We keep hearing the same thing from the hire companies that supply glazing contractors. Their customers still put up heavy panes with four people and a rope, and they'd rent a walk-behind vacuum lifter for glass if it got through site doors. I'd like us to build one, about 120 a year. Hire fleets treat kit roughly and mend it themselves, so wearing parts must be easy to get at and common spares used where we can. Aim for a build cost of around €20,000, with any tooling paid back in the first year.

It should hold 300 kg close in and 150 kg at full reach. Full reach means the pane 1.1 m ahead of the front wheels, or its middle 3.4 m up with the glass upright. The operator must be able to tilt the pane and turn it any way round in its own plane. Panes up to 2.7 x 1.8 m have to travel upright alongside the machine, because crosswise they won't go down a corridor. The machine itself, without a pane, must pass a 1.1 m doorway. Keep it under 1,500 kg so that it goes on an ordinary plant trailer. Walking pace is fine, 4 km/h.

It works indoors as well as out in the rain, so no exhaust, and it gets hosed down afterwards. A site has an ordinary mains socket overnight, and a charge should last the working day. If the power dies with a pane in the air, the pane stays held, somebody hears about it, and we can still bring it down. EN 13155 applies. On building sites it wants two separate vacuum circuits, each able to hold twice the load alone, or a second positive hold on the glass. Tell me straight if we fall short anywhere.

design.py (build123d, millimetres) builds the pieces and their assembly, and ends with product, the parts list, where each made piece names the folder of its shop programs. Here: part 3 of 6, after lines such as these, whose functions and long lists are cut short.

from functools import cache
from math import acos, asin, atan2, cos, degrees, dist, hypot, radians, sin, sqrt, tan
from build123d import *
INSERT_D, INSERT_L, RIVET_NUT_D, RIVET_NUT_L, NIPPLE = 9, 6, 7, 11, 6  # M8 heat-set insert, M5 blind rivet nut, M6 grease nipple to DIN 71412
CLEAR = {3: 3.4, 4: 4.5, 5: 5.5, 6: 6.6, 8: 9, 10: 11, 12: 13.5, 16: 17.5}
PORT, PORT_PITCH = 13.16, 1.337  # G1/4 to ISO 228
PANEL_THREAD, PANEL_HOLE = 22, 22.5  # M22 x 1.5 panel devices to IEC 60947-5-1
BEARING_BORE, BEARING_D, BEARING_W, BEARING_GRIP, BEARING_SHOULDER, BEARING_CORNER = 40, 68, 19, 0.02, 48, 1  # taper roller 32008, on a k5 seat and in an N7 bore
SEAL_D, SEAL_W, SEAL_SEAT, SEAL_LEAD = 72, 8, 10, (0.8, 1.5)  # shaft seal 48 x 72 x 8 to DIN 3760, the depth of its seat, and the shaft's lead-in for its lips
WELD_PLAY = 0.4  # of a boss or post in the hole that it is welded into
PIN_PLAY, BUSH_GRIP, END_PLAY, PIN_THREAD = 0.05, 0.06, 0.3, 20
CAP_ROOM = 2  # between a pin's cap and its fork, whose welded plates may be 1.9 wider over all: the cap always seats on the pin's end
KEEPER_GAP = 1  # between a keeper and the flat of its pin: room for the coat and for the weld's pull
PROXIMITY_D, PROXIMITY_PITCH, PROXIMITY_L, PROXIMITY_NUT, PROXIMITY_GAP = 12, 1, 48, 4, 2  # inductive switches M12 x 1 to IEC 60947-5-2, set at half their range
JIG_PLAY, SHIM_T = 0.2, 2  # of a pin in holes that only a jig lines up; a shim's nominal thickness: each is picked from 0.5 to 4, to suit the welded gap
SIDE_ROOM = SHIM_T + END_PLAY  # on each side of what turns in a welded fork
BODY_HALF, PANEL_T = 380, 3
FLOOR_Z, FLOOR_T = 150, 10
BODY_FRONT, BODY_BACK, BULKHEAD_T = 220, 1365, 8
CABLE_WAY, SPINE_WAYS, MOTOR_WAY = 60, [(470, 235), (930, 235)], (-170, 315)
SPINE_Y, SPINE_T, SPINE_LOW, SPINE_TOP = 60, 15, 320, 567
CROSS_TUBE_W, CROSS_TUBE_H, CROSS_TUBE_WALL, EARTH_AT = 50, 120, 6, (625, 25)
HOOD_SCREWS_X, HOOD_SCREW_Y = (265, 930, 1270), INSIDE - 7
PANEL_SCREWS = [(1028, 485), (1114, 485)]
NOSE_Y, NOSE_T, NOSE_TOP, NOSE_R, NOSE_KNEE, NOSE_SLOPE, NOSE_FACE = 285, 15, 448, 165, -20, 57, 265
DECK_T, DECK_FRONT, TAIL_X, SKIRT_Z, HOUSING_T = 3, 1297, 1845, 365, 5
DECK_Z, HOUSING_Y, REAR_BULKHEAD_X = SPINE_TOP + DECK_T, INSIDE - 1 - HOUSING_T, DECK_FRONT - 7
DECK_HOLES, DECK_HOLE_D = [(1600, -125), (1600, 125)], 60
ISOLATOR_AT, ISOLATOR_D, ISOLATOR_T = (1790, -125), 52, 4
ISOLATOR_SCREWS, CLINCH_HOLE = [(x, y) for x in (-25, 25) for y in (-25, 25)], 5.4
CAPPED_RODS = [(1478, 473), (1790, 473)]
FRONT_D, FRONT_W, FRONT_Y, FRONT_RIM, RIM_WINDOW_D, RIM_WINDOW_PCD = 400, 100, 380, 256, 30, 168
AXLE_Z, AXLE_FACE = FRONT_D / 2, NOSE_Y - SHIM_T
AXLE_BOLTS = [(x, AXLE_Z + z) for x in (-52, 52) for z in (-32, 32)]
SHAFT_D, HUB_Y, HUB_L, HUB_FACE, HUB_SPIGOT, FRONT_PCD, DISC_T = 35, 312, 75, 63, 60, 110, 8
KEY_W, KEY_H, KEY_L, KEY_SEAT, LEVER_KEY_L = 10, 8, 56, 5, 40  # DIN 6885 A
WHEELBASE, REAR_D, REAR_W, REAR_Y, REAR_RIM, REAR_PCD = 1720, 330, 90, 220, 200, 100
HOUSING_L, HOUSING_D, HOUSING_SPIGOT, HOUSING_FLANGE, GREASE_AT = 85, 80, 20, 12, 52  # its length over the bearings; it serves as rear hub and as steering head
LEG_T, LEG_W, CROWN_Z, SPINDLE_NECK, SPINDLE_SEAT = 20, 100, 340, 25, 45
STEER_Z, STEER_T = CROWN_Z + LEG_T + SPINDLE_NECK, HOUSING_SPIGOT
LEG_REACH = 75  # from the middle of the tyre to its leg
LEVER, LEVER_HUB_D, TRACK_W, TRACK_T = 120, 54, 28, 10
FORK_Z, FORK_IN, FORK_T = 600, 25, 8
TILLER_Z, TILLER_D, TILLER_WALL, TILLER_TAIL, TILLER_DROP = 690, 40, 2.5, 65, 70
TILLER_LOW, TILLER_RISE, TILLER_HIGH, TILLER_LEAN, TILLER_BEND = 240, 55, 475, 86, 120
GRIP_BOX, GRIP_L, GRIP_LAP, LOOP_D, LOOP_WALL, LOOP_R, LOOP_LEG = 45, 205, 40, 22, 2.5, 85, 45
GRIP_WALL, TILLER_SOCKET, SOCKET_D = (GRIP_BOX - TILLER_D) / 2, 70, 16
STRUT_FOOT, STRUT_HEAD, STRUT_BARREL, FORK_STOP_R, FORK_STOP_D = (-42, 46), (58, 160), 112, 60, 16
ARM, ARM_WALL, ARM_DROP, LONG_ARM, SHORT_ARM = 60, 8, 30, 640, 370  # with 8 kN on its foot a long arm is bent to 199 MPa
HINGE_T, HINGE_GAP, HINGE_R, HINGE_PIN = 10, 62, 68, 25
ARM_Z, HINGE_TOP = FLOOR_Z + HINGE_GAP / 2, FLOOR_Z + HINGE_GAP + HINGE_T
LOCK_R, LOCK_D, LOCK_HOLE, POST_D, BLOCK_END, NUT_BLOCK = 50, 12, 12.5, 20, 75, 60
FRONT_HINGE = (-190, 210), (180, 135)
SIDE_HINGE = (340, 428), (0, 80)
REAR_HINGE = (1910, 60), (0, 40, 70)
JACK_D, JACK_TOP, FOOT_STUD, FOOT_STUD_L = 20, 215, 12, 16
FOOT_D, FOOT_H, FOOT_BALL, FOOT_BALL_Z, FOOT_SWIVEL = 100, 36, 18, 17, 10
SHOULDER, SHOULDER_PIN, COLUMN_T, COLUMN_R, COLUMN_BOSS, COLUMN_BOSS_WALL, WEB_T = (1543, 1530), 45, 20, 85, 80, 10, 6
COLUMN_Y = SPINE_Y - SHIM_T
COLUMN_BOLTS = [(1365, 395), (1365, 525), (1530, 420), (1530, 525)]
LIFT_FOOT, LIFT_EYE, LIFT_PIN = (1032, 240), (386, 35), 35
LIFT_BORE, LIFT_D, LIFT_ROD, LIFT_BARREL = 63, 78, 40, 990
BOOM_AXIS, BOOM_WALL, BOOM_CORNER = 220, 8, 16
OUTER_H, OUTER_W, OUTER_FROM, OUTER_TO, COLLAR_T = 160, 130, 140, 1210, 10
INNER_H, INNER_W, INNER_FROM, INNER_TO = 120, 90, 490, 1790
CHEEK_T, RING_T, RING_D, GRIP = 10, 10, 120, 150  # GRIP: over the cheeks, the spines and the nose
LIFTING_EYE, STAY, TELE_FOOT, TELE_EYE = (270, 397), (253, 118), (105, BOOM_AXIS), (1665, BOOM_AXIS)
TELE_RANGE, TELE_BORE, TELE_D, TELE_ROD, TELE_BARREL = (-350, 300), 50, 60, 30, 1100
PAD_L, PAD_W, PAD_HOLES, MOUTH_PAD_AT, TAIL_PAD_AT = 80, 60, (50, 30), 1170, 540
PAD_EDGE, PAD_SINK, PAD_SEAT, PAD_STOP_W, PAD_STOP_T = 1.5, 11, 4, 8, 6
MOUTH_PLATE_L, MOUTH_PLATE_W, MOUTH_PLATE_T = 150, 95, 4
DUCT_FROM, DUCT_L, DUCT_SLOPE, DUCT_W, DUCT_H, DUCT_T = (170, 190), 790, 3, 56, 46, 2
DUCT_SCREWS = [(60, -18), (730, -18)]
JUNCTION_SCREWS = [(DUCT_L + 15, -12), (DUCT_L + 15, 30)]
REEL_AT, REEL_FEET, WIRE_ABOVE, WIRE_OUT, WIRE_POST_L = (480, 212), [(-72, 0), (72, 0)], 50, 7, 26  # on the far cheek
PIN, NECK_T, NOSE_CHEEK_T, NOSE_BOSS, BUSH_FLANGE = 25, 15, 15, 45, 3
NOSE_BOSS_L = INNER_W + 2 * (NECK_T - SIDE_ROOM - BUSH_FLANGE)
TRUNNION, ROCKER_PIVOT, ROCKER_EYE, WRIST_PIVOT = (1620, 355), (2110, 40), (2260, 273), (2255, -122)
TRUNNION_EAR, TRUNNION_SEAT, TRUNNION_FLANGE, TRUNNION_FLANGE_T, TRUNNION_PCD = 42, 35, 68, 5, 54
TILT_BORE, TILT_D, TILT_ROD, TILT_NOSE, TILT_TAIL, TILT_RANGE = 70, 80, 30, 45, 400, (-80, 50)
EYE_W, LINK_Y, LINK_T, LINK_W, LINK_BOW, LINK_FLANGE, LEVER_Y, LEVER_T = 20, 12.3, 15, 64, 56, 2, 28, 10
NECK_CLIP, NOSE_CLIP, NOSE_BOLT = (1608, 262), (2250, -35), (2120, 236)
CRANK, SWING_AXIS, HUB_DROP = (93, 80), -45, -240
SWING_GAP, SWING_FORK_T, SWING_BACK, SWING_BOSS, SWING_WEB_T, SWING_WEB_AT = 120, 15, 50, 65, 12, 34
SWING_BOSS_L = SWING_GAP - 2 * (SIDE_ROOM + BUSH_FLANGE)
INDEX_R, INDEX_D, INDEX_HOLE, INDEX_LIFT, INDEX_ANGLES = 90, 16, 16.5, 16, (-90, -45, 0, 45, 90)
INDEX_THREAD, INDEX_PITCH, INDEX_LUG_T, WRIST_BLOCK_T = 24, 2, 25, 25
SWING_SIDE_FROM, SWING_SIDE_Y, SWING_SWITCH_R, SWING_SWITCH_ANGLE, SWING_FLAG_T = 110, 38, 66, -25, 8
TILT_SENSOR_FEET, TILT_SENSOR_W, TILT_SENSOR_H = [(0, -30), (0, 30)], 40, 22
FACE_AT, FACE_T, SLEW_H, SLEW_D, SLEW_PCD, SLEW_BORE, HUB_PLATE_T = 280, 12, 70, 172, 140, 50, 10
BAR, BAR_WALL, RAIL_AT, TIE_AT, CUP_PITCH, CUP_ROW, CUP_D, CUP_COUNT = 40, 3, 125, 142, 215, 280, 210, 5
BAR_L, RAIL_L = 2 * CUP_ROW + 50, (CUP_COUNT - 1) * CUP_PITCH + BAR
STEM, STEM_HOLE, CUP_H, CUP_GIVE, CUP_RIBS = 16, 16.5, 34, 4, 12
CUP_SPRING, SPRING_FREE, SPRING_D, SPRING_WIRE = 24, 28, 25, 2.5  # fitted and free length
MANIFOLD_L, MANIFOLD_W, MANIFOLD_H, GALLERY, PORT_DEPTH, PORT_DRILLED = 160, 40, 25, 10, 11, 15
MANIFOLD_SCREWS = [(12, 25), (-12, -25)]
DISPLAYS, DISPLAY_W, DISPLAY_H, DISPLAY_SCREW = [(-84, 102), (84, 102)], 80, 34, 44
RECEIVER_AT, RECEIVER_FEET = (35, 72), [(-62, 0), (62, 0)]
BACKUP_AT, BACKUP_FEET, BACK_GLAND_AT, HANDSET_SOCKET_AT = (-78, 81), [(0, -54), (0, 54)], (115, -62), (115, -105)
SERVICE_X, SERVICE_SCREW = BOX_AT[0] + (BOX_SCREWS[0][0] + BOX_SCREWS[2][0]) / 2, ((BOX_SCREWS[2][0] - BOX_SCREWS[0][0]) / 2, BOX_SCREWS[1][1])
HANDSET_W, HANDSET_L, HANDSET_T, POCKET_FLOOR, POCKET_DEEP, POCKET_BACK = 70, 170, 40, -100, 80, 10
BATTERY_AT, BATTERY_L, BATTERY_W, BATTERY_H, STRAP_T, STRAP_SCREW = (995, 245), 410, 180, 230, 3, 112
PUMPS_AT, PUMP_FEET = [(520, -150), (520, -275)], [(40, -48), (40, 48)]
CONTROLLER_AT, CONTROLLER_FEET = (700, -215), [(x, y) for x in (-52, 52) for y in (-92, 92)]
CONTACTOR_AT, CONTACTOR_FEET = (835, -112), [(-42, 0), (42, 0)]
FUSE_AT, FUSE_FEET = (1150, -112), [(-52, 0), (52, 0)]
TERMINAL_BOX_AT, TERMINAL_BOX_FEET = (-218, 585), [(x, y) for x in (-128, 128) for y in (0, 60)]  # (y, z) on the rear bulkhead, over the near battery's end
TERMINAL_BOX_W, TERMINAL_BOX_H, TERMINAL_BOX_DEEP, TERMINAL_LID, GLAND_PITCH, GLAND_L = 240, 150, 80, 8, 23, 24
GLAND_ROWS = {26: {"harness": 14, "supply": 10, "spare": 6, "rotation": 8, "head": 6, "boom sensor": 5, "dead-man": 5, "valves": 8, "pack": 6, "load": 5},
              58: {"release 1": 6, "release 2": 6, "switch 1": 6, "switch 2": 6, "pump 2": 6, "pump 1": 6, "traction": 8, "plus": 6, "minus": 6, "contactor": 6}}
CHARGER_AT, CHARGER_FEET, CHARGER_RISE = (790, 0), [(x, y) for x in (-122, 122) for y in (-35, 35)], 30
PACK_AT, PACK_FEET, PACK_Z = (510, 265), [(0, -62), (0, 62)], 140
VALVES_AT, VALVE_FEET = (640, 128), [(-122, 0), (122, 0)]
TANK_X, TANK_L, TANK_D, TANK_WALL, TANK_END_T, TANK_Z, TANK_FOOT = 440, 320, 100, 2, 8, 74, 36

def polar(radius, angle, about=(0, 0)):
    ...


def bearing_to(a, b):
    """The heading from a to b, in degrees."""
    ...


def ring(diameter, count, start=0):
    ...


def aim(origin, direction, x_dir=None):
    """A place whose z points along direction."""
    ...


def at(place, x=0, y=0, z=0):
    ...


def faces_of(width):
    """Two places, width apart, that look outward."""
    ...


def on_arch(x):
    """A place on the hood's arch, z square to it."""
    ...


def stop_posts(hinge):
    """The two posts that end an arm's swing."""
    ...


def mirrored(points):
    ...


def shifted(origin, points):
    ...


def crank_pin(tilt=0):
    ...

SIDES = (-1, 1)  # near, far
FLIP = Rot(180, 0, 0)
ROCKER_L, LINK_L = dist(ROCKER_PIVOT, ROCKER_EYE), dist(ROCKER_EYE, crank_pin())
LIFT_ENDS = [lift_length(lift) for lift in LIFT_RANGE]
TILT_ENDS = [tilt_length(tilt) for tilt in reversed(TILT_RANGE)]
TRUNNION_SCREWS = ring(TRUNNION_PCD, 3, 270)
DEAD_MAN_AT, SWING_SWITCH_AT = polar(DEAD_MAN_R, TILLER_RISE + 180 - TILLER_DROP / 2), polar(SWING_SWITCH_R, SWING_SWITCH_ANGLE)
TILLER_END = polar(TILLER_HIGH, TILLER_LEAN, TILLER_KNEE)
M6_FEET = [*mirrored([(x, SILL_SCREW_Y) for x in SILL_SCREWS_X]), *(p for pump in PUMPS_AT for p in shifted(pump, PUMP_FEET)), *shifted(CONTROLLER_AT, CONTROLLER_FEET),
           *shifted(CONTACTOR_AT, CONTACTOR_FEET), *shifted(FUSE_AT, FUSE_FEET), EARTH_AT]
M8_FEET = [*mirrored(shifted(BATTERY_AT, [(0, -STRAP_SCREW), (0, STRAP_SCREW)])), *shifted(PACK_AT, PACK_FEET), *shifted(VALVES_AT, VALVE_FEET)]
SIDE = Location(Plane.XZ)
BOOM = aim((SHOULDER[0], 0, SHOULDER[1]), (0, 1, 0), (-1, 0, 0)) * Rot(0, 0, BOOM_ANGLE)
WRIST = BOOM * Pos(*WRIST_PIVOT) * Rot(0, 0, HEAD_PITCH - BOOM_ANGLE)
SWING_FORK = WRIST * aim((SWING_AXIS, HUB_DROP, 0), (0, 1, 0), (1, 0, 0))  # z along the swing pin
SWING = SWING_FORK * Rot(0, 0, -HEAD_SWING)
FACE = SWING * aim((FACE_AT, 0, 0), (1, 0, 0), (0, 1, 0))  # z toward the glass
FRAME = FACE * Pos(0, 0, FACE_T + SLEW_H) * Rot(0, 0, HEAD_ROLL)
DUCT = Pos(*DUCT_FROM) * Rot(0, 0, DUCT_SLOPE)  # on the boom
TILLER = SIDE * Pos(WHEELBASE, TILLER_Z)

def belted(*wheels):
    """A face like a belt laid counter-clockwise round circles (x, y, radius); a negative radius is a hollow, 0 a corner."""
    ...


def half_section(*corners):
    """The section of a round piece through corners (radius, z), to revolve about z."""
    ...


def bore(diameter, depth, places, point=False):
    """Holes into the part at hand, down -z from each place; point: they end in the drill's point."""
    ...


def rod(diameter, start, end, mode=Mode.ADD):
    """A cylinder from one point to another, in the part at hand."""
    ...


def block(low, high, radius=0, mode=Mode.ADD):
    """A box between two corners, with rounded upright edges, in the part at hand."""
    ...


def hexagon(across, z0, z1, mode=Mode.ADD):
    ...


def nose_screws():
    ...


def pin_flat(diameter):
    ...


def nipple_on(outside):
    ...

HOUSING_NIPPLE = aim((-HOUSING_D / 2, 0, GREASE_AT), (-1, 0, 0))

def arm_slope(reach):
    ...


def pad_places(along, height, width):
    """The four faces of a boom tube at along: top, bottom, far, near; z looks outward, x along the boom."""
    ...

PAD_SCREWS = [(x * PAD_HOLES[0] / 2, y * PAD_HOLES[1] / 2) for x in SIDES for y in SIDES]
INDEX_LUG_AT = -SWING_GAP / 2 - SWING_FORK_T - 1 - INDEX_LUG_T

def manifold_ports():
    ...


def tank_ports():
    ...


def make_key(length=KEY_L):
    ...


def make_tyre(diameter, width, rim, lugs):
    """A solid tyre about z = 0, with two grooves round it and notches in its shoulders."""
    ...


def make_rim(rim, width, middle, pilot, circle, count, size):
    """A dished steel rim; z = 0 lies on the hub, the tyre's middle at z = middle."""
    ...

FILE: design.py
FRONT_DISC, REAR_DISC = HUB_Y + HUB_FACE, REAR_Y - LEG_REACH + SPINDLE_NECK + HOUSING_L - HOUSING_SPIGOT


def make_front_tyre():
    return make_tyre(FRONT_D, FRONT_W, FRONT_RIM, 30)


def make_front_rim():
    with BuildPart() as wheel:
        add(make_rim(FRONT_RIM, FRONT_W, FRONT_Y - FRONT_DISC, HUB_SPIGOT, FRONT_PCD, 6, 12))
        bore(RIM_WINDOW_D, FRONT_W, [Pos(*p, FRONT_W / 2) for p in ring(RIM_WINDOW_PCD, 6, 30)])
    return wheel.part


def make_rear_tyre():
    return make_tyre(REAR_D, REAR_W, REAR_RIM, 0)


def make_rear_rim():
    return make_rim(REAR_RIM, REAR_W, REAR_Y - REAR_DISC, HOUSING_D + 0.2, REAR_PCD, 5, 10)


def make_foot():
    """The pad of a swivel foot, closed over its ball."""
    r, socket = FOOT_D / 2, FOOT_BALL / 2 + 0.05
    with BuildPart() as foot:
        revolve(half_section((0, 0), (r - 1, 0), (r, 1), (r, 6), (20, 16), (14, FOOT_BALL_Z + 5), (0, FOOT_BALL_Z + 5)))
        with Locations((0, 0, FOOT_BALL_Z)):
            Sphere(socket, mode=Mode.SUBTRACT)
    return foot.part


def make_foot_ball():
    """The ball stud of a swivel foot; its hexagon meets the arm when the jack is right up."""
    with BuildPart() as stud:
        with Locations((0, 0, FOOT_BALL_Z)):
            Sphere(FOOT_BALL / 2)
        rod(FOOT_STUD, (0, 0, FOOT_BALL_Z), (0, 0, FOOT_H + FOOT_STUD_L))
        hexagon(19, FOOT_H - 8, FOOT_H)
    return stud.part


MOTOR_AT, MOTOR_BOX, SHAFT_IN = (85, MOTOR_WAY[1]), 82, 110


def make_transaxle():
    """Gear case with differential, axle tubes with flanges, motor and brake; in the machine's own coordinates."""
    x, z = MOTOR_AT
    with BuildPart() as axle:
        extrude(Plane.XZ * belted((0, AXLE_Z, 84), (x, z, 60)), 55, both=True)
        extrude(Plane.XZ * belted((0, AXLE_Z, 92), (x, z, 68)), 7, both=True)
        rod(60, (0, 12 - HUB_Y, AXLE_Z), (0, HUB_Y - 12, AXLE_Z))
        rod(126, (x, -55, z), (x, -215, z))
        rod(104, (x, -215, z), (x, -262, z))
        block((x + 40, MOTOR_WAY[0] - 35, z - 25), (x + MOTOR_BOX, MOTOR_WAY[0] + 35, z + 25), 5)
        for side in SIDES:
            block((-68, side * (AXLE_FACE - 20), AXLE_Z - 48), (68, side * AXLE_FACE, AXLE_Z + 48))
            bore(42.1, SHAFT_IN - 11.7, [aim((0, side * (HUB_Y - 12), AXLE_Z), (0, side, 0))])
            bore(12, 20, [aim((bx, side * AXLE_FACE, bz), (0, side, 0)) for bx, bz in AXLE_BOLTS])
    return axle.part


KEY_PLACE = aim((SHAFT_D / 2 - KEY_SEAT, 0, HUB_L / 2), (1, 0, 0), (0, 0, 1))


def make_half_shaft():
    end = HUB_L - 0.5
    with BuildPart() as shaft:
        revolve(half_section((0, -SHAFT_IN), (21, -SHAFT_IN), (21, 0), (SHAFT_D / 2 - 0.01, 0), (SHAFT_D / 2 - 0.01, end - 1), (SHAFT_D / 2 - 1, end), (0, end)))
        add(KEY_PLACE * make_key(), mode=Mode.SUBTRACT)
        bore(10, 24, [Pos(0, 0, end)])
    return shaft.part


def cylinder_tube(bore_d, outside, rod_d, start, end, room):
    """The barrel of a cylinder along z in the part at hand; room is the piston's way, and a gland closes it."""
    r = outside / 2
    revolve(half_section((0, start), (r - 3, start), (r, start + 3), (r, end - 50), (r + 3, end - 48), (r + 3, end - 3), (r, end), (rod_d / 2 + 0.05, end),
                         (rod_d / 2 + 0.05, room[1]), (bore_d / 2, room[1]), (bore_d / 2, room[0]), (0, room[0])))


def cylinder_valve(outside, valve, pipe_to, height=42):
    """The load-holding valve on the barrel's -x side, and the steel pipe from it to the gland."""
    r = outside / 2
    block((-r - height, -24, valve - 25), (-r + 2, 24, valve + 25), 4)
    rod(12, (-r - 12, 0, valve), (-r - 12, 0, pipe_to))
    rod(20, (-r + 2, 0, pipe_to), (-r - 20, 0, pipe_to))


def cross_eye(pin, outside, width):
    rod(outside, (0, -width / 2, 0), (0, width / 2, 0))
    rod(pin + 0.02, (0, -width / 2, 0), (0, width / 2, 0), Mode.SUBTRACT)


PISTON, CYLINDER_BASE, LIFT_VALVE = 45, 55, 170
LOAD_PORT = (-69, -12, LIFT_VALVE + 25)  # on the piston's side of the counterbalance valve


def make_piston_rod(bore_d, rod_d, reach, pin, eye_d, eye_w):
    """From its eye at z = 0 down to the piston's underside at -reach."""
    with BuildPart() as piston_rod:
        revolve(half_section((0, -reach), (bore_d / 2 - 0.05, -reach), (bore_d / 2 - 0.05, PISTON - reach), (rod_d / 2, PISTON - reach), (rod_d / 2, -eye_d / 2 - 20),
                             (min(rod_d, eye_w - 2) / 2, -eye_d / 2 - 14), (min(rod_d, eye_w - 2) / 2, -pin / 2 - 1), (0, -pin / 2 - 1)))
        cross_eye(pin, eye_d, eye_w)
    return piston_rod.part


def make_lift_barrel():
    with BuildPart() as barrel:
        cylinder_tube(LIFT_BORE, LIFT_D, LIFT_ROD, 22, LIFT_BARREL, (CYLINDER_BASE, CYLINDER_BASE + PISTON + LIFT_ENDS[1] - LIFT_ENDS[0]))
        cylinder_valve(LIFT_D, LIFT_VALVE, LIFT_BARREL - 40)
        bore(PORT, PORT_DEPTH, [Pos(*LOAD_PORT)])
        cross_eye(LIFT_PIN, 62, 2 * (SPINE_Y - SIDE_ROOM))
    return barrel.part


def make_lift_rod():
    return make_piston_rod(LIFT_BORE, LIFT_ROD, LIFT_ENDS[0] - CYLINDER_BASE, LIFT_PIN, 58, OUTER_W - 2 * SIDE_ROOM)


def make_telescope_barrel():
    with BuildPart() as barrel:
        cylinder_tube(TELE_BORE, TELE_D, TELE_ROD, 15, TELE_BARREL, (CYLINDER_BASE, CYLINDER_BASE + PISTON + TELE_RANGE[1] - TELE_RANGE[0]))
        cylinder_valve(TELE_D, 52, TELE_BARREL - 70, 18)
        cross_eye(PIN, 45, OUTER_W - 2 * SIDE_ROOM)
    return barrel.part


def make_telescope_rod():
    return make_piston_rod(TELE_BORE, TELE_ROD, TELE_EYE[0] - TELE_FOOT[0] + TELE_RANGE[0] - CYLINDER_BASE, PIN, 45, INNER_W - 2 * (BOOM_WALL + SIDE_ROOM))


TILT_ROOM = (-30 - PISTON - TILT_ENDS[1] + TILT_ENDS[0], -30)
TRUNNION_END = INNER_W / 2 + NECK_T + TRUNNION_FLANGE_T

TILT_VALVE, COUPLING_L = 35 - TILT_TAIL, 36
TILT_PORTS = [Pos(-TILT_D / 2 - 13, -12 * side, TILT_VALVE - 25) * FLIP for side in SIDES]


def make_tilt_barrel():
    """Hung by two solid trunnions at its gland, so that the barrel rides over the outer tube when the boom draws in; each is drilled for grease."""
    half = INNER_W / 2 - SIDE_ROOM
    with BuildPart() as barrel:
        block((-half, -half, -22), (half, half, 22), 8)
        rod(TILT_D - 4, (0, 0, -22), (0, 0, 22), Mode.SUBTRACT)
        cylinder_tube(TILT_BORE, TILT_D, TILT_ROD, -TILT_TAIL, TILT_NOSE, TILT_ROOM)
        cylinder_valve(TILT_D, TILT_VALVE, -45, 26)
        bore(PORT, PORT_DEPTH, TILT_PORTS)
        for side in SIDES:
            rod(PIN, (0, side * half, 0), (0, side * TRUNNION_END, 0))
        bore(NIPPLE, 8, [aim((0, side * TRUNNION_END, 0), (0, side, 0)) for side in SIDES])
    return barrel.part


def make_tilt_rod():
    return make_piston_rod(TILT_BORE, TILT_ROD, TILT_ENDS[0] - TILT_ROOM[0], PIN, 48, EYE_W)


STRUT_ENDS = [dist(STRUT_FOOT, polar(hypot(*STRUT_HEAD), bearing_to((0, 0), STRUT_HEAD) - drop)) for drop in (0, TILLER_DROP)]


def make_strut_barrel():
    top = 26 + STRUT_ENDS[1] - STRUT_ENDS[0]
    with BuildPart() as barrel:
        revolve(half_section((0, 5), (10, 5), (10, STRUT_BARREL), (4.05, STRUT_BARREL), (4.05, top), (8, top), (8, 18), (0, 18)))
        cross_eye(8.1, 16, 2 * (FORK_IN - END_PLAY))
    return barrel.part


def make_strut_rod():
    reach = STRUT_ENDS[0] - 18
    with BuildPart() as piston_rod:
        revolve(half_section((0, -reach), (7.95, -reach), (7.95, 8 - reach), (4, 8 - reach), (4, -20), (0, -20)))
        block((-8, -7, -24), (8, 7, 8))
        block((-8, -WEB_T / 2 - 0.2, -16), (8, WEB_T / 2 + 0.2, 8), mode=Mode.SUBTRACT)
        rod(8.1, (0, -7, 0), (0, 7, 0), Mode.SUBTRACT)
    return piston_rod.part


SLEW_BASE, WORM_AT, SLEW_MOTOR_END = 45, -105, -235


def make_slew_housing():
    """The fixed part of the slewing drive, with the worm's barrel and the gearmotor."""
    with BuildPart() as housing:
        revolve(half_section((SLEW_BORE / 2, 0), (SLEW_D / 2, 0), (SLEW_D / 2, SLEW_BASE), (50.05, SLEW_BASE), (50.05, 25), (SLEW_BORE / 2, 25)))
        rod(58, (70, WORM_AT, 31), (-85, WORM_AT, 31))
        block((-55, WORM_AT, 6), (55, -62, SLEW_BASE - 4))
        block((-125, WORM_AT - 32, 1), (-85, WORM_AT + 32, 63), 6)
        rod(60, (-125, WORM_AT, 31), (SLEW_MOTOR_END, WORM_AT, 31))
        bore(12, 22, [Pos(*p) * FLIP for p in ring(SLEW_PCD, 6)])
    return housing.part


def make_slew_ring():
    with BuildPart() as slew:
        revolve(half_section((SLEW_BORE / 2, 25.2), (50, 25.2), (50, SLEW_BASE + 0.5), (SLEW_D / 2 - 4, SLEW_BASE + 0.5), (SLEW_D / 2 - 4, SLEW_H), (SLEW_BORE / 2, SLEW_H)))
        bore(12, 20, [Pos(*p, SLEW_H) for p in ring(SLEW_PCD, 6)])
    return slew.part


def make_index_body():
    """An index plunger's body, its thread toward -z; the spring inside is not drawn."""
    with BuildPart() as body:
        rod(INDEX_THREAD, (0, 0, -INDEX_LUG_T), (0, 0, 0))
        hexagon(27, 0, 32)
        rod(INDEX_D + 0.05, (0, 0, -INDEX_LUG_T), (0, 0, 32), Mode.SUBTRACT)
        rod(INDEX_D + 5, (0, 0, 6), (0, 0, 12 + INDEX_LIFT), Mode.SUBTRACT)
    return body.part


def make_index_pin():
    tip, r = -INDEX_LUG_T - INDEX_LIFT + 0.5, INDEX_D / 2
    with BuildPart() as pin:
        revolve(half_section((0, tip), (r - 1, tip), (r, tip + 1), (r, 6), (r + 2.4, 6), (r + 2.4, 12), (r, 12), (r, 33), (10, 33), (10, 44), (17, 48, 3), (17, 56, 5), (0, 57)))
    return pin.part


# ================================================================ bought vacuum parts
CUP_BARB, CUP_PLATE_R = (0, -46, -9), 52


def make_cup_plate():
    """The cup's backing plate, with its stem and the barb for the hose."""
    end = -CUP_SPRING - BAR - 24
    with BuildPart() as plate:
        revolve(half_section((0, end), (STEM / 2 - 1, end), (STEM / 2, end + 1), (STEM / 2, 0), (CUP_PLATE_R - 4, 0), (CUP_PLATE_R, 4), (CUP_PLATE_R, 14), (0, 14)))
        block((-7, -36, -16), (7, -22, 1), 3)
        rod(8, (0, -29, CUP_BARB[2]), CUP_BARB)
        rod(5, (0, -29, CUP_BARB[2]), CUP_BARB, Mode.SUBTRACT)
        rod(5, (0, -29, CUP_BARB[2] - 2.5), (0, -29, 14), Mode.SUBTRACT)
    return plate.part


def make_cup_pad():
    """The glass is drawn onto the ribs, so that only the lip's rim touches it and the vacuum reaches to 194 across."""
    r = CUP_D / 2
    with BuildPart() as pad:
        revolve(half_section((CUP_PLATE_R, 6), (r - 16, 10, 20), (r, CUP_H - 3), (r - 1, CUP_H), (r - 20, CUP_H - 11, 20), (36, CUP_H - 11), (36, 14), (CUP_PLATE_R, 14)))
        with BuildSketch(Plane.XY.offset(CUP_H - 12)):
            with PolarLocations(59, CUP_RIBS):
                Rectangle(38, 14)
        extrude(amount=12 - CUP_GIVE)
    return pad.part


def port_stub():
    """A G1/4 thread down from z = 0, in the part at hand."""
    rod(PORT, (0, 0, -8), (0, 0, 0))


FITTING_L, CHECK_L, RELEASE_L, FILTER_L, SENSOR_L = 20, 42, 56, 58, 50


def make_hose_fitting(length=FITTING_L):
    with BuildPart() as fitting:
        port_stub()
        hexagon(17, 0, length - 10)
        rod(15, (0, 0, length - 10), (0, 0, length))
        rod(6, (0, 0, -8), (0, 0, length), Mode.SUBTRACT)
    return fitting.part


def make_check_valve():
    return make_hose_fitting(CHECK_L)


def make_oil_coupling():
    return make_hose_fitting(COUPLING_L)


def make_sealing_plug():
    with BuildPart() as plug:
        port_stub()
        hexagon(17, 0, 7)
    return plug.part


def make_vacuum_gauge():
    """Its dial looks toward -x."""
    with BuildPart() as gauge:
        port_stub()
        hexagon(14, 0, 20)
        rod(54, (-14, 0, 45), (11, 0, 45))
        rod(48, (-14, 0, 45), (-12, 0, 45), Mode.SUBTRACT)
    return gauge.part


def make_pressure_sensor():
    """A transducer with an M12 plug."""
    with BuildPart() as sensor:
        port_stub()
        hexagon(19, 0, 8)
        rod(20, (0, 0, 8), (0, 0, SENSOR_L - 12))
        rod(14, (0, 0, SENSOR_L - 12), (0, 0, SENSOR_L))
    return sensor.part


def make_vacuum_switch():
    """A sensing body with a microswitch on it."""
    with BuildPart() as switch:
        port_stub()
        hexagon(17, 0, 10)
        rod(28, (0, 0, 10), (0, 0, 45))
        block((-24, -9, 45), (24, 9, 68), 2)
        for x in (-14, 14):
            rod(7, (x, 0, 68), (x, 0, 72))
    return switch.part


def make_release_valve():
    """Joins the cups to the tank, or shuts the tank and vents them, and stays so without power; its coils stand toward +x."""
    with BuildPart() as valve:
        port_stub()
        hexagon(17, 0, 8)
        block((-14, -13, 8), (16, 13, RELEASE_L), 2)
        rod(28, (16, 0, 32), (58, 0, 32))
        bore(PORT, 11, [Pos(0, 0, RELEASE_L)])
        rod(6, (0, 0, -8), (0, 0, RELEASE_L), Mode.SUBTRACT)
    return valve.part


def make_vacuum_filter():
    """A square body with a screw-on bowl toward -x."""
    with BuildPart() as strainer:
        port_stub()
        block((-12, -13, 0), (12, 13, 38), 2)
        rod(30, (-12, 0, 19), (-40, 0, 19))
        rod(20, (-40, 0, 19), (-50, 0, 19))
        rod(15, (0, 0, 38), (0, 0, FILTER_L))
        rod(6, (0, 0, -8), (0, 0, FILTER_L), Mode.SUBTRACT)
    return strainer.part


def foot_plate(feet, size, thickness, margin=10):
    """A unit's mounting plate round its screws, in the part at hand."""
    xs, ys = zip(*feet)
    block((min(xs) - margin, min(ys) - margin, 0), (max(xs) + margin, max(ys) + margin, thickness), 4)
    bore(CLEAR[size], thickness, [Pos(*p, thickness) for p in feet])


FOOT_T = 4


def make_vacuum_pump():
    """Motor, crank case and a diaphragm head held by four screws."""
    with BuildPart() as pump:
        foot_plate(PUMP_FEET, 6, FOOT_T)
        block((5, -34, 2), (80, 34, 82), 10)
        rod(64, (-95, 0, 42), (5, 0, 42))
        rod(80, (42, 0, 82), (42, 0, 112))
        for x, y in ring(80, 4, 45):
            rod(13, (42 + x, y, 82), (42 + x, y, 108))
            rod(8, (42 + x, y, 108), (42 + x, y, 112))
        rod(14, (-10, 0, 99), (10, 0, 99))
    return pump.part


# ================================================================ bought oil and electrical units unless they stand outside
def make_power_pack():
    """Motor with its start relay, pump block with relief and check valves, and the oil tank."""
    with BuildPart() as pack:
        foot_plate(PACK_FEET, 8, 8, 14)
        block((-14, -40, 4), (14, 40, PACK_Z))
        block((-30, -48, PACK_Z - 60), (30, 48, PACK_Z + 60), 4)
        rod(114, (-205, 0, PACK_Z), (-30, 0, PACK_Z))
        rod(48, (-150, 0, PACK_Z + 72), (-80, 0, PACK_Z + 72))
        rod(166, (30, 0, PACK_Z), (255, 0, PACK_Z))
        rod(38, (200, 0, PACK_Z), (200, 0, PACK_Z + 108))
    return pack.part


VALVE_X, VALVE_H = (-70, 0, 70), 58


def make_valve_bank():
    """Three proportional sections, lift, telescope and tilt, each with two coils."""
    with BuildPart() as bank:
        foot_plate(VALVE_FEET, 8, 8, 13)
        block((-106, -36, 0), (106, 36, VALVE_H), 3)
        for x in VALVE_X:
            for offset_x in (-17, 17):
                rod(32, (x + offset_x, 16, VALVE_H), (x + offset_x, 16, VALVE_H + 52))
                rod(17, (x + offset_x, -20, VALVE_H), (x + offset_x, -20, VALVE_H + 14))
    return bank.part


TERMINALS, TERMINAL_H = [(-170, 0), (170, 0)], 12


def make_battery():
    with BuildPart() as battery:
        block((-BATTERY_L / 2, -BATTERY_W / 2, 0), (BATTERY_L / 2, BATTERY_W / 2, BATTERY_H), 8)
        fillet(battery.edges().group_by(Axis.Z)[-1], 5)
        for x, y in TERMINALS:
            rod(20, (x, y, BATTERY_H), (x, y, BATTERY_H + TERMINAL_H))
            block((x / 2 - 45, -60, BATTERY_H - 3), (x / 2 + 45, 60, BATTERY_H), 6, Mode.SUBTRACT)
    return battery.part


def make_unit(feet, size, length, width, height, studs=()):
    """A cased unit on its foot plate, with terminal studs on top."""
    with BuildPart() as unit:
        foot_plate(feet, size, FOOT_T if size > 3 else 2, 10 if size > 3 else 6)
        block((-length / 2, -width / 2, 0), (length / 2, width / 2, height), 6)
        for x, y in studs:
            rod(14, (x, y, height), (x, y, height + TERMINAL_H))
    return unit.part


CONTROLLER_H, CONTROLLER_STUDS = 62, [(40, y) for y in (-56, -28, 0, 28, 56)]
CONTACTOR_H, CONTACTOR_STUDS = 85, [(-15, 0), (15, 0)]
FUSE_H, FUSE_STUDS, CHARGER_H, RECEIVER_H, BACKUP_H = 34, [(-26, 0), (0, 0), (26, 0)], 70, 32, 28


def make_traction_controller():
    return make_unit(CONTROLLER_FEET, 6, 124, 160, CONTROLLER_H, CONTROLLER_STUDS)


def make_contactor():
    return make_unit(CONTACTOR_FEET, 6, 60, 48, CONTACTOR_H, CONTACTOR_STUDS)


def make_main_fuse():
    return make_unit(FUSE_FEET, 6, 80, 36, FUSE_H, FUSE_STUDS)


def make_charger():
    return make_unit(CHARGER_FEET, 6, 220, 104, CHARGER_H)


GLANDS = {name: (aim(((k - 4.5) * GLAND_PITCH, -TERMINAL_BOX_H / 2, out), (0, -1, 0), (1, 0, 0)), diameter) for out, row in GLAND_ROWS.items() for k, (name, diameter) in enumerate(row.items())}


def make_terminal_box():
    """Two rails of terminals and three fuse holders lie behind its screwed lid; its glands are M12, M16 and M20."""
    x, y, seam = TERMINAL_BOX_W / 2, TERMINAL_BOX_H / 2, TERMINAL_BOX_DEEP - TERMINAL_LID
    with BuildPart() as box:
        foot_plate(TERMINAL_BOX_FEET, 6, FOOT_T)
        block((-x, -y, 0), (x, y, seam), 6)
        block((1 - x, 1 - y, seam), (x - 1, y - 1, TERMINAL_BOX_DEEP), 5)
        bore(8, 3, [Pos(*p, TERMINAL_BOX_DEEP) for p in mirrored([(9 - x, y - 9), (x - 9, y - 9)])])
        for gland, diameter in GLANDS.values():
            rod(diameter + 10, at(gland), at(gland, z=GLAND_L))
    return box.part


def make_tilt_sensor():
    return make_unit(TILT_SENSOR_FEET, 6, TILT_SENSOR_W, TILT_SENSOR_W, TILT_SENSOR_H)


def make_radio_receiver():
    return make_unit(RECEIVER_FEET, 3, 108, 62, RECEIVER_H)


def make_backup_battery():
    return make_unit(BACKUP_FEET, 3, 64, 98, BACKUP_H)


def make_boom_sensor():
    """A draw-wire reel with an inclinometer in it; the wire leaves toward +x."""
    with BuildPart() as reel:
        foot_plate(REEL_FEET, 6, FOOT_T)
        rod(2 * WIRE_ABOVE + 16, (0, 0, 0), (0, 0, 42))
        fillet(reel.edges().group_by(Axis.Z)[-1], 6)
        rod(12, (0, WIRE_ABOVE, WIRE_OUT), (60, WIRE_ABOVE, WIRE_OUT))
        rod(14, (0, 20, 16), (-66, 20, 16))
    return reel.part


def make_proximity_switch():
    """An inductive switch for flush fitting, threaded up to its cable's collar; its face lies on z = 0."""
    with BuildPart() as switch:
        rod(PROXIMITY_D, (0, 0, 0), (0, 0, PROXIMITY_L - 8))
        rod(10, (0, 0, PROXIMITY_L - 8), (0, 0, PROXIMITY_L))
    return switch.part


def make_handset_holder():
    """A pocket, open toward +y."""
    (x, y), half = SERVICE_SCREW, HANDSET_W / 2 + 0.5
    with BuildPart() as holder:
        foot_plate([(-x, -y), (x, -y)], 8, FOOT_T, 16)
        block((-half - 3, POCKET_FLOOR - 6, 0), (half + 3, POCKET_FLOOR + POCKET_DEEP, POCKET_BACK + HANDSET_T + 4))
        block((-half, POCKET_FLOOR, POCKET_BACK), (half, POCKET_FLOOR + POCKET_DEEP, POCKET_BACK + HANDSET_T + 1), mode=Mode.SUBTRACT)
    return holder.part


def make_handset():
    """Four proportional rockers, a button to grip and two to release; a stop button and the cable's plug on top."""
    with BuildPart() as handset:
        block((-HANDSET_W / 2, 0, 0), (HANDSET_W / 2, HANDSET_L, HANDSET_T), 8)
        for k in range(4):
            block((-26, 88 + 15 * k, HANDSET_T), (26, 98 + 15 * k, HANDSET_T + 4), 4)
        for x in (-20, 0, 20):
            rod(12, (x, 155, HANDSET_T), (x, 155, HANDSET_T + 3))
        rod(26, (12, HANDSET_L, HANDSET_T / 2), (12, HANDSET_L + 16, HANDSET_T / 2))
        rod(14, (-18, HANDSET_L, HANDSET_T / 2), (-18, HANDSET_L + 12, HANDSET_T / 2))
    return handset.part


DEVICE_L = 44


def make_panel_device(*head):
    """A 22 mm device: its thread and contacts below z = 0, and its head through corners (radius, z)."""
    with BuildPart() as device:
        revolve(half_section((0, -DEVICE_L), (10, -DEVICE_L), (10, -14), (PANEL_THREAD / 2, -14), (PANEL_THREAD / 2, 0), (15, 0), *head))
    return device.part


def make_stop_button():
    return make_panel_device((15, 14), (11, 16), (11, 30), (21, 32), (21, 44, 8), (0, 48))


def make_key_switch():
    with BuildPart() as switch:
        add(make_panel_device((15, 14), (13, 18), (0, 18)))
        block((-2, -5, 18), (2, 5, 42))
        rod(30, (-3, 0, 54), (3, 0, 54))
    return switch.part


ISOLATOR_STUDS, ISOLATOR_DEEP = (-13, 13), 58


def make_isolator():
    """Let into the deck, with two M10 studs below."""
    with BuildPart() as isolator:
        foot_plate(ISOLATOR_SCREWS, 4, ISOLATOR_T, 8)
        rod(ISOLATOR_D, (0, 0, -40), (0, 0, 0))
        for y in ISOLATOR_STUDS:
            rod(10, (0, y, -ISOLATOR_DEEP), (0, y, -40))
        rod(30, (0, 0, 0), (0, 0, 12))
        block((-24, -5, 12), (24, 5, 26), 4)
    return isolator.part


def make_capped_socket():
    return make_panel_device((17, 1), (17, 8), (15, 10), (0, 10))


def make_lowering_knob():
    return make_panel_device((15, 6), (6, 8), (6, 22), (18, 26, 3), (18, 36, 5), (0, 38))


def make_beacon():
    return make_panel_device((30, 1), (30, 30), (27, 32), (26, 82, 18), (0, 84))


def make_aerial():
    return make_panel_device((15, 10), (7, 22), (4, 140, 3), (0, 141))


def make_cable_gland():
    with BuildPart() as gland:
        rod(PANEL_THREAD, (0, 0, -12), (0, 0, 0))
        hexagon(27, 0, 6)
        revolve(half_section((0, 6), (13, 6), (13, 24, 5), (0, 24)))
        rod(15, (0, 0, -12), (0, 0, 24), Mode.SUBTRACT)
    return gland.part


def make_panel_nut():
    with BuildPart() as nut:
        hexagon(27, 0, 5)
        rod(PANEL_THREAD, (0, 0, 0), (0, 0, 5), Mode.SUBTRACT)
    return nut.part


def make_display():
    with BuildPart() as display:
        block((-DISPLAY_SCREW - 4, -DISPLAY_H / 2 - 4, -7), (DISPLAY_SCREW + 4, DISPLAY_H / 2 + 4, 0), 3)
        block((0.5 - DISPLAY_W / 2, 0.5 - DISPLAY_H / 2, 0), (DISPLAY_W / 2 - 0.5, DISPLAY_H / 2 - 0.5, 24), 2)
        bore(3, 6, [Pos(side * DISPLAY_SCREW, 0) for side in SIDES])
    return display.part


def make_tiller_switches():
    """Plugs into the tiller's head: the throttle butterfly and the horn button."""
    half = TILLER_D / 2 - 0.2
    with BuildPart() as switches:
        block((-half, -half, -28), (half, half, 0), 3)
        block((-25, -25, 0), (25, 25, 14), 7)
        rod(14, (*polar(62, 135), 7), (*polar(62, -45), 7))
        bore(5, 12, [aim((-half, 0, -15), (-1, 0, 0))])
    return switches.part


def make_tiller_socket():
    """A thin barbed skirt snaps in behind the tube's wall."""
    r = (SOCKET_D - 0.1) / 2
    with BuildPart() as socket:
        revolve(half_section((0, -8), (r - 2.5, -8), (r - 2.5, 6), (r - 1, 6), (r - 1, -8), (r - 0.3, -8), (r + 0.5, -5), (r + 0.5, -4.7), (r, -4.7), (r, 0), (10, 0), (10, 14), (9, 16), (0, 16)))
    return socket.part


def make_grommet(hole, wall):
    """Lines a cable hole; its flange lies on z = 0."""
    r = hole / 2
    with BuildPart() as grommet:
        revolve(half_section((r - 4, 1), (r - 4, -wall - 2), (r - 3, -wall - 3), (r - 0.5, -wall - 3), (r + 1, -wall - 1), (r + 1, -wall), (r, -wall), (r, 0), (r + 4, 0), (r + 3, 2), (r - 3, 2)))
    return grommet.part


def make_belly_button():
    with BuildPart() as button:
        block((-26, -26, 14), (26, 26, 38), 12)
        fillet(button.edges().group_by(Axis.Z)[-1], 9)
    return button.part


JUNCTION_TOP = 78


def make_hose_junction():
    """Couples the lines in the duct to the loop above it."""
    with BuildPart() as junction:
        block((DUCT_L, -DUCT_W / 2, -DUCT_H), (DUCT_L + 30, JUNCTION_TOP, 0), 4)
        bore(CLEAR[6], DUCT_H, [Pos(*p) for p in JUNCTION_SCREWS])
    return junction.part


# ================================================================ where the copies lie; of each pair the near one comes first
CROSS = Location(Plane.YZ)
ON_FLOOR = Pos(0, 0, FLOOR_Z)
HINGE_LEVELS = [Pos(0, 0, FLOOR_Z - FLOOR_T), Pos(0, 0, FLOOR_Z + HINGE_GAP)]


def outward(x, y, z):
    """A near and a far place that look out to the sides."""
    return [aim((x, side * y, z), (0, side, 0), (1, 0, 0)) for side in SIDES]


def on_boom(places):
    """Pairs come far side first in the boom's frame: this turns them round."""
    return [BOOM * place for place in reversed(places)]


def on_axis(frame, start, end):
    """A cylinder's place in a link's frame: z from start to end, -x above."""
    heading = bearing_to(start, end)
    return frame * aim((*start, 0), (*polar(1, heading), 0), (*polar(1, heading - 90), 0))


FRONT_HUBS = outward(0, HUB_Y, AXLE_Z)
KINGPINS = [Pos(WHEELBASE, side * REAR_Y, STEER_Z) for side in SIDES]
STUBS = outward(WHEELBASE, REAR_Y - LEG_REACH + SPINDLE_NECK, REAR_D / 2)
HOUSINGS = [*(kingpin * Rot(0, 0, -72 * side) for kingpin, side in zip(KINGPINS, SIDES)), Pos(WHEELBASE, 0, STEER_Z), *(stub * Pos(0, 0, HOUSING_L) * FLIP for stub in STUBS)]
BEARINGS = [housing * end for housing in HOUSINGS for end in (Pos(0, 0, BEARING_W) * FLIP, Pos(0, 0, HOUSING_L - BEARING_W))]
# Each housing's two mouths. A seal closes those that a shaft passes, a cap those over a nut.
MOUTHS = [housing * end for housing in HOUSINGS for end in (Pos(0, 0, -SEAL_SEAT) * FLIP, Pos(0, 0, HOUSING_L + SEAL_SEAT))]
SEALED, CAPPED = (0, 2, 4, 5, 7, 9), (1, 3, 6, 8)
SEALS, HUB_CAPS = ([MOUTHS[k] for k in mouths] for mouths in (SEALED, CAPPED))
SPINDLE_ENDS = [spindle * Pos(0, 0, HOUSING_L) for spindle in (*KINGPINS, *STUBS)]
HEAD_BOLTS = [housing * Pos(*p) * FLIP for housing in HOUSINGS[:3] for p in ring(REAR_PCD, 5, 180)]
REAR_RIMS, FRONT_RIMS = outward(WHEELBASE, REAR_DISC, REAR_D / 2), outward(0, FRONT_DISC, AXLE_Z)
REAR_BOLTS = [rim * Pos(*p, DISC_T) for rim in REAR_RIMS for p in ring(REAR_PCD, 5, 180)]
FRONT_BOLTS = [rim * Pos(*p, DISC_T) for rim in FRONT_RIMS for p in ring(FRONT_PCD, 6)]
TRANSAXLE_BOLTS = [place for x, z in AXLE_BOLTS for place in outward(x, NOSE_Y + NOSE_T, z)]
COLUMN_SCREWS = [place for x, z in COLUMN_BOLTS for place in outward(x, SPINE_Y + SPINE_T, z)]
STEERING = Pos(WHEELBASE, 0, CROWN_Z)
TRACK_PINS = [STEERING * Pos(-LEVER, y, LEG_T) for y in (-REAR_Y, REAR_Y, 0)]
LEVER_KEY = STEERING * aim((SHAFT_D / 2 - KEY_SEAT, 0, LEVER_KEY_L / 2 + 0.5), (1, 0, 0), (0, 0, 1))
TILLER_HEAD = TILLER * aim((*polar(-GRIP_LAP, TILLER_LEAN, TILLER_END), 0), (*polar(1, TILLER_LEAN), 0), (*polar(1, TILLER_LEAN - 90), 0)) * Rot(0, 0, -45)
LOOPS = [TILLER_HEAD * Rot(0, 0, turn) * Pos(GRIP_BOX / 2, 0, GRIP_L / 2 + 4) * Rot(90, 0, 0) for turn in (0, 90)]
SWITCH_SCREW = TILLER_HEAD * aim((-GRIP_BOX / 2, 0, GRIP_L - 15), (-1, 0, 0))
SOCKET = TILLER * Pos(*polar(TILLER_SOCKET, TILLER_RISE), TILLER_D / 2)
STRUT = on_axis(TILLER, STRUT_FOOT, STRUT_HEAD)
PIVOT_ENDS = [TILLER * face for face in faces_of(2 * (FORK_IN + FORK_T))]
STRUT_FOOT_ENDS = [TILLER * Pos(*STRUT_FOOT) * face for face in faces_of(2 * (FORK_IN + FORK_T))]
STRUT_HEAD_ENDS = [TILLER * Pos(*STRUT_HEAD) * face for face in faces_of(14)]
DEAD_MAN = TILLER * Pos(*DEAD_MAN_AT) * faces_of(2 * FORK_IN)[1]
SWING_SWITCH = SWING * Pos(*SWING_SWITCH_AT, -SWING_GAP / 2 + SWING_FLAG_T + PROXIMITY_GAP)
SWITCH_NUTS = [DEAD_MAN * Pos(0, 0, FORK_T), SWING * Pos(*SWING_SWITCH_AT, -SWING_WEB_AT), SWING * Pos(*SWING_SWITCH_AT, -SWING_WEB_AT - SWING_WEB_T) * FLIP]

# Each outrigger: its name, hinge, side, heading as it stands, and reach.
OUTRIGGERS = [("near front", FRONT_HINGE, -1, 135, LONG_ARM), ("far front", FRONT_HINGE, 1, 135, LONG_ARM), ("near rear", REAR_HINGE, -1, 40, LONG_ARM),
              ("far rear", REAR_HINGE, 1, 70, LONG_ARM), ("near side", SIDE_HINGE, -1, 80, SHORT_ARM), ("far side", SIDE_HINGE, 1, 80, SHORT_ARM)]
ARMS = [Pos(hinge[0][0], side * hinge[0][1], ARM_Z) * Rot(0, 0, side * heading) for _, hinge, side, heading, _ in OUTRIGGERS]
ARM_TUBES = [arm * Pos(BLOCK_END, 0) * Rot(0, arm_slope(rigger[4]), 0) for arm, rigger in zip(ARMS, OUTRIGGERS)]
JACKS = [arm * Pos(rigger[4], 0, -ARM_Z) for arm, rigger in zip(ARMS, OUTRIGGERS)]
LOCK_PINS = [arm * Pos(LOCK_R, 0, HINGE_TOP - ARM_Z) for arm in ARMS]
HINGE_PINS = [arm * Pos(0, 0, HINGE_TOP - ARM_Z) for arm in ARMS]
POSTS = [Pos(x, side * y, FLOOR_Z - FLOOR_T) for _, hinge, side, _, _ in OUTRIGGERS for x, y in stop_posts(hinge)]

LIFT_TOP = at(BOOM, *LIFT_EYE)
LIFT_CYLINDER = on_axis(SIDE, LIFT_FOOT, (LIFT_TOP[0], LIFT_TOP[2]))
TELE_CYLINDER, TILT_CYLINDER = on_axis(BOOM, TELE_FOOT, TELE_EYE), on_axis(BOOM, TRUNNION, ROCKER_EYE)
ROCKER = BOOM * Pos(*ROCKER_PIVOT) * Rot(0, 0, bearing_to(ROCKER_PIVOT, ROCKER_EYE))
LINK = BOOM * Pos(*ROCKER_EYE) * Rot(0, 0, bearing_to(ROCKER_EYE, crank_pin()))
LINK_BUSHES = [LINK * Pos(x, 0) * face * FLIP for x in (0, LINK_L) for face in faces_of(2 * LINK_Y)]
NOSE_BUSHES = [frame * face for frame in (ROCKER, WRIST) for face in faces_of(NOSE_BOSS_L)]
SHOULDER_BUSHES = on_boom(faces_of(2 * COLUMN_Y))
SWING_BUSHES = [SWING * face for face in faces_of(SWING_BOSS_L)]
TRUNNIONS = on_boom([Pos(*TRUNNION) * face * Rot(0, 0, 180 * k) for k, face in enumerate(faces_of(INNER_W + 2 * NECK_T))])
TRUNNION_BOLTS = [bush * Pos(*p, TRUNNION_FLANGE_T) for bush in TRUNNIONS for p in TRUNNION_SCREWS]
LOAD_SENSOR = LIFT_CYLINDER * Pos(*LOAD_PORT)
COUPLINGS = [TILT_CYLINDER * port for port in TILT_PORTS]
WRIST_BLOCK = SWING_FORK * aim((-SWING_BACK, 0, 0), (-1, 0, 0), (0, 1, 0))
TILT_SENSOR = WRIST_BLOCK * Pos(0, 0, WRIST_BLOCK_T)
REEL, WIRE_POST = BOOM * Pos(*REEL_AT, GRIP / 2), BOOM * Pos(*NECK_CLIP, INNER_W / 2 + NECK_T)
NOSE_BOLTS = on_boom([Pos(*NOSE_BOLT) * face for face in faces_of(GRIP)])
MOUTH_FACES = [BOOM * face for face in pad_places(MOUTH_PAD_AT, OUTER_H, OUTER_W)]
TAIL_FACES = [BOOM * face for face in pad_places(TAIL_PAD_AT, INNER_H, INNER_W)]
TAIL_PADS = [face * Pos(0, 0, SHIM_T) for face in TAIL_FACES]
PAD_STOPS = [face * Pos(side * (PAD_L + PAD_STOP_W + WELD_PLAY) / 2, 0) for face in TAIL_FACES[:2] for side in SIDES]
INSERT_SEATS = [face * Pos(*p, -BOOM_WALL - SHIM_T) for face in MOUTH_FACES for p in PAD_SCREWS]
MOUTH_SCREWS = [face * Pos(*p, MOUTH_PLATE_T) for face in MOUTH_FACES for p in PAD_SCREWS]
TAIL_SCREWS = [pad * Pos(*p, PAD_SEAT) for pad in TAIL_PADS for p in PAD_SCREWS]
NEAR_DUCT = BOOM * DUCT * Pos(0, 0, -GRIP / 2)
DUCT_BOLTS = [NEAR_DUCT * Pos(*p, -DUCT_H) * FLIP for p in (*DUCT_SCREWS, *JUNCTION_SCREWS)]
CLIPS = [BOOM * Pos(*NECK_CLIP, -INNER_W / 2 - NECK_T) * Rot(0, 0, -36) * Rot(0, 180, 0), BOOM * Pos(*NOSE_CLIP, -GRIP / 2) * Rot(0, 0, 130) * Rot(0, 180, 0)]


def head_on_far_side(frame, point, grip, flat):
    return frame * Pos(*point, grip / 2) * Rot(0, 0, flat)


def shims_in(frame, gap):
    """The places of two shim rings, against the inner faces of a fork."""
    return [frame * face * Pos(0, 0, -SHIM_T) for face in faces_of(gap)]


SHOULDER_SHIMS = shims_in(BOOM, OUTER_W)
LIFT_SHIMS = [*shims_in(SIDE * Pos(*LIFT_FOOT), 2 * SPINE_Y), *shims_in(BOOM * Pos(*LIFT_EYE), OUTER_W), *shims_in(SWING_FORK, SWING_GAP)]
PIN_SHIMS = [*shims_in(BOOM * Pos(*TELE_FOOT), OUTER_W), *shims_in(ROCKER, INNER_W + 2 * NECK_T), *shims_in(WRIST, INNER_W + 2 * NECK_T), *shims_in(BOOM * Pos(*TRUNNION), INNER_W)]

# Each pin: its piece, place, diameter, grip and body. Those with a flat come first. The upright swing pin hangs by its head.
PINS = [("Shoulder pin-1", head_on_far_side(BOOM, (0, 0), GRIP + 2 * RING_T, 0), SHOULDER_PIN, GRIP + 2 * RING_T, "boom"),
        ("Lift pin-1", outward(LIFT_FOOT[0], GRIP / 2, LIFT_FOOT[1])[1], LIFT_PIN, GRIP, "chassis"),
        ("Lift pin-2", head_on_far_side(BOOM, LIFT_EYE, GRIP, 90), LIFT_PIN, GRIP, "boom"),
        ("Lift pin-3", SWING_FORK * Pos(0, 0, GRIP / 2), LIFT_PIN, GRIP, "wrist"),
        ("Boom pin-1", head_on_far_side(BOOM, TELE_FOOT, GRIP, 180), PIN, GRIP, "boom"),
        ("Boom pin-2", head_on_far_side(BOOM, STAY, GRIP, 0), PIN, GRIP, "boom"),
        ("Boom pin-3", head_on_far_side(BOOM, ROCKER_PIVOT, GRIP, 30), PIN, GRIP, "inner boom"),
        ("Boom pin-4", head_on_far_side(BOOM, WRIST_PIVOT, GRIP, 110), PIN, GRIP, "inner boom"),
        ("Link pin-1", head_on_far_side(ROCKER, (ROCKER_L, 0), 2 * (LEVER_Y + LEVER_T), 180), PIN, 2 * (LEVER_Y + LEVER_T), "rocker"),
        ("Link pin-2", head_on_far_side(WRIST, CRANK, 2 * (LEVER_Y + LEVER_T), -120), PIN, 2 * (LEVER_Y + LEVER_T), "wrist"),
        ("Rod pin-1", head_on_far_side(BOOM, TELE_EYE, INNER_W + 2 * NECK_T, 0), PIN, INNER_W + 2 * NECK_T, "inner boom")]
KEEPERS = [place * Pos(pin_flat(diameter) + KEEPER_GAP, 0) for _, place, diameter, _, _ in PINS[:-1]]
PIN_ENDS = [place * Pos(0, 0, -grip - CAP_ROOM) * FLIP for _, place, _, grip, _ in PINS]
ROD_CAPS = [place for x, z in CAPPED_RODS for place in outward(x, HOUSING_Y + HOUSING_T, z)]
LARGE_CAPS, SMALL_CAPS = [*PIN_ENDS[:4], *(hub * Pos(0, 0, HUB_L) for hub in FRONT_HUBS), *ROD_CAPS, STEERING * FLIP], PIN_ENDS[4:]

COLUMN_BOSS_AT, NOSE_BOSSES, SWING_BOSS_AT = BOOM * Rot(0, 0, 90), [frame * Rot(0, 0, 180) for frame in (ROCKER, WRIST)], SWING * Rot(0, 0, -90)
NIPPLES = [COLUMN_BOSS_AT * nipple_on(COLUMN_BOSS), *(boss * nipple_on(NOSE_BOSS) for boss in NOSE_BOSSES), SWING_BOSS_AT * nipple_on(SWING_BOSS),
           *(bush * Pos(0, 0, TRUNNION_FLANGE_T) for bush in TRUNNIONS), *(housing * HOUSING_NIPPLE for housing in HOUSINGS)]
INDEX = SWING * Pos(INDEX_R, 0, INDEX_LUG_AT) * FLIP
SLEW_SCREWS = [FACE * Pos(*p) * FLIP for p in ring(SLEW_PCD, 6)]
HUB_SCREWS = [FRAME * Pos(*p, HUB_PLATE_T) for p in ring(SLEW_PCD, 6)]
RUNG_Z = HUB_PLATE_T + 1.5 * BAR
RAILS = [FRAME * Pos(0, side * RAIL_AT, RUNG_Z - BAR) for side in SIDES]
TIES = [FRAME * Pos(side * TIE_AT, 0, RUNG_Z - BAR) for side in SIDES]
CUP_BARS = [FRAME * Pos(k * CUP_PITCH, 0, RUNG_Z) for k in (-2, 0, 2)]
MANIFOLD_BARS = [FRAME * Rot(0, 0, turn) * Pos(CUP_PITCH, 0, RUNG_Z) for turn in (0, 180)]
MANIFOLDS = [bar * Pos(0, 0, BAR / 2) for bar in MANIFOLD_BARS]
MANIFOLD_BOLTS = [manifold * Pos(*p, MANIFOLD_H) for manifold in MANIFOLDS for p in MANIFOLD_SCREWS]
GAUGES, VACUUM_SENSORS = ([manifold * manifold_ports()[k] for manifold in MANIFOLDS] for k in (1, 2))
FITTINGS = [manifold * port for manifold in MANIFOLDS for k, port in enumerate(manifold_ports()) if k not in (1, 2)]
CUPS = [FRAME * Rot(0, 0, turn) * Pos((k - CUP_COUNT // 2) * CUP_PITCH, CUP_ROW, RUNG_Z + BAR / 2 + CUP_SPRING) for turn in (0, 180) for k in range(CUP_COUNT)]
CUP_NUTS = [cup * Pos(0, 0, -CUP_SPRING - BAR) * FLIP for cup in CUPS]
PLUGS = [*(rail * aim((side * RAIL_L / 2, 0, 0), (side, 0, 0), (0, 0, 1)) for rail in RAILS for side in SIDES),
         *(bar * aim((0, side * BAR_L / 2, 0), (0, side, 0), (0, 0, 1)) for bar in (*CUP_BARS, *MANIFOLD_BARS) for side in SIDES)]

TANKS = [Pos(TANK_X, side * (SPINE_Y + SPINE_T / 2), SPINE_LOW) for side in SIDES]
TANK_ENDS = [tank * end for tank in TANKS for end in (Rot(0, 0, 180), Pos(TANK_L, 0))]
TANK_SCREWS = [end * Pos(TANK_FOOT, 0, TANK_END_T) for end in TANK_ENDS]
DRAIN_PLUGS = [end * tank_ports()[2] for end in TANK_ENDS]
CHECK_VALVES, PORT_PLUGS = ([end * tank_ports()[k] for end, k in zip(TANK_ENDS[::2], order)] for order in ((1, 0), (0, 1)))
RELEASE_VALVES, VACUUM_SWITCHES = ([end * tank_ports()[k] for end, k in zip(TANK_ENDS[1::2], order)] for order in ((0, 1), (1, 0)))
FILTERS = [valve * Pos(0, 0, RELEASE_L) for valve in RELEASE_VALVES]
BATTERIES = [ON_FLOOR * Pos(*p) for p in mirrored([BATTERY_AT])]
SILL_SCREWS = [ON_FLOOR * Pos(*p, PANEL_T) for p in M6_FEET[:6]]
UNIT_SCREWS = [ON_FLOOR * Pos(*p, FOOT_T) for p in M6_FEET[6:-1]]
EARTH = ON_FLOOR * Pos(*EARTH_AT)
CHARGER_SPACERS = [ON_FLOOR * Pos(*p) for p in shifted(CHARGER_AT, CHARGER_FEET)]
TERMINAL_BOX = aim((REAR_BULKHEAD_X, *TERMINAL_BOX_AT), (-1, 0, 0), (0, -1, 0))
STRAP_SCREWS = [ON_FLOOR * Pos(*p, STRAP_T) for p in M8_FEET[:4]]
OIL_UNIT_SCREWS = [ON_FLOOR * Pos(*p, 8) for p in M8_FEET[4:]]
PANEL_BOLTS = [outward(x, BODY_HALF, z)[k] for k in (0, 1) for x, z in PANEL_SCREWS]
HOOD_TABS = [on_arch(x) * Pos(0, side * HOOD_SCREW_Y, -8) * Rot(0, 0, 90 - 90 * side) for side in SIDES for x in HOOD_SCREWS_X]
HOOD_SEATS = [tab * Pos(0, 0, 8) for tab in HOOD_TABS]
DECK_GROMMETS = [Pos(*p, DECK_Z) for p in DECK_HOLES]
SPINE_GROMMETS = outward(SPINE_WAYS[1][0], SPINE_Y + SPINE_T, SPINE_WAYS[1][1])
MOTOR_GROMMET = aim((BODY_FRONT + BULKHEAD_T, *MOTOR_WAY), (1, 0, 0))
NOSE_SCREWS = [SIDE * place for place in nose_screws()]
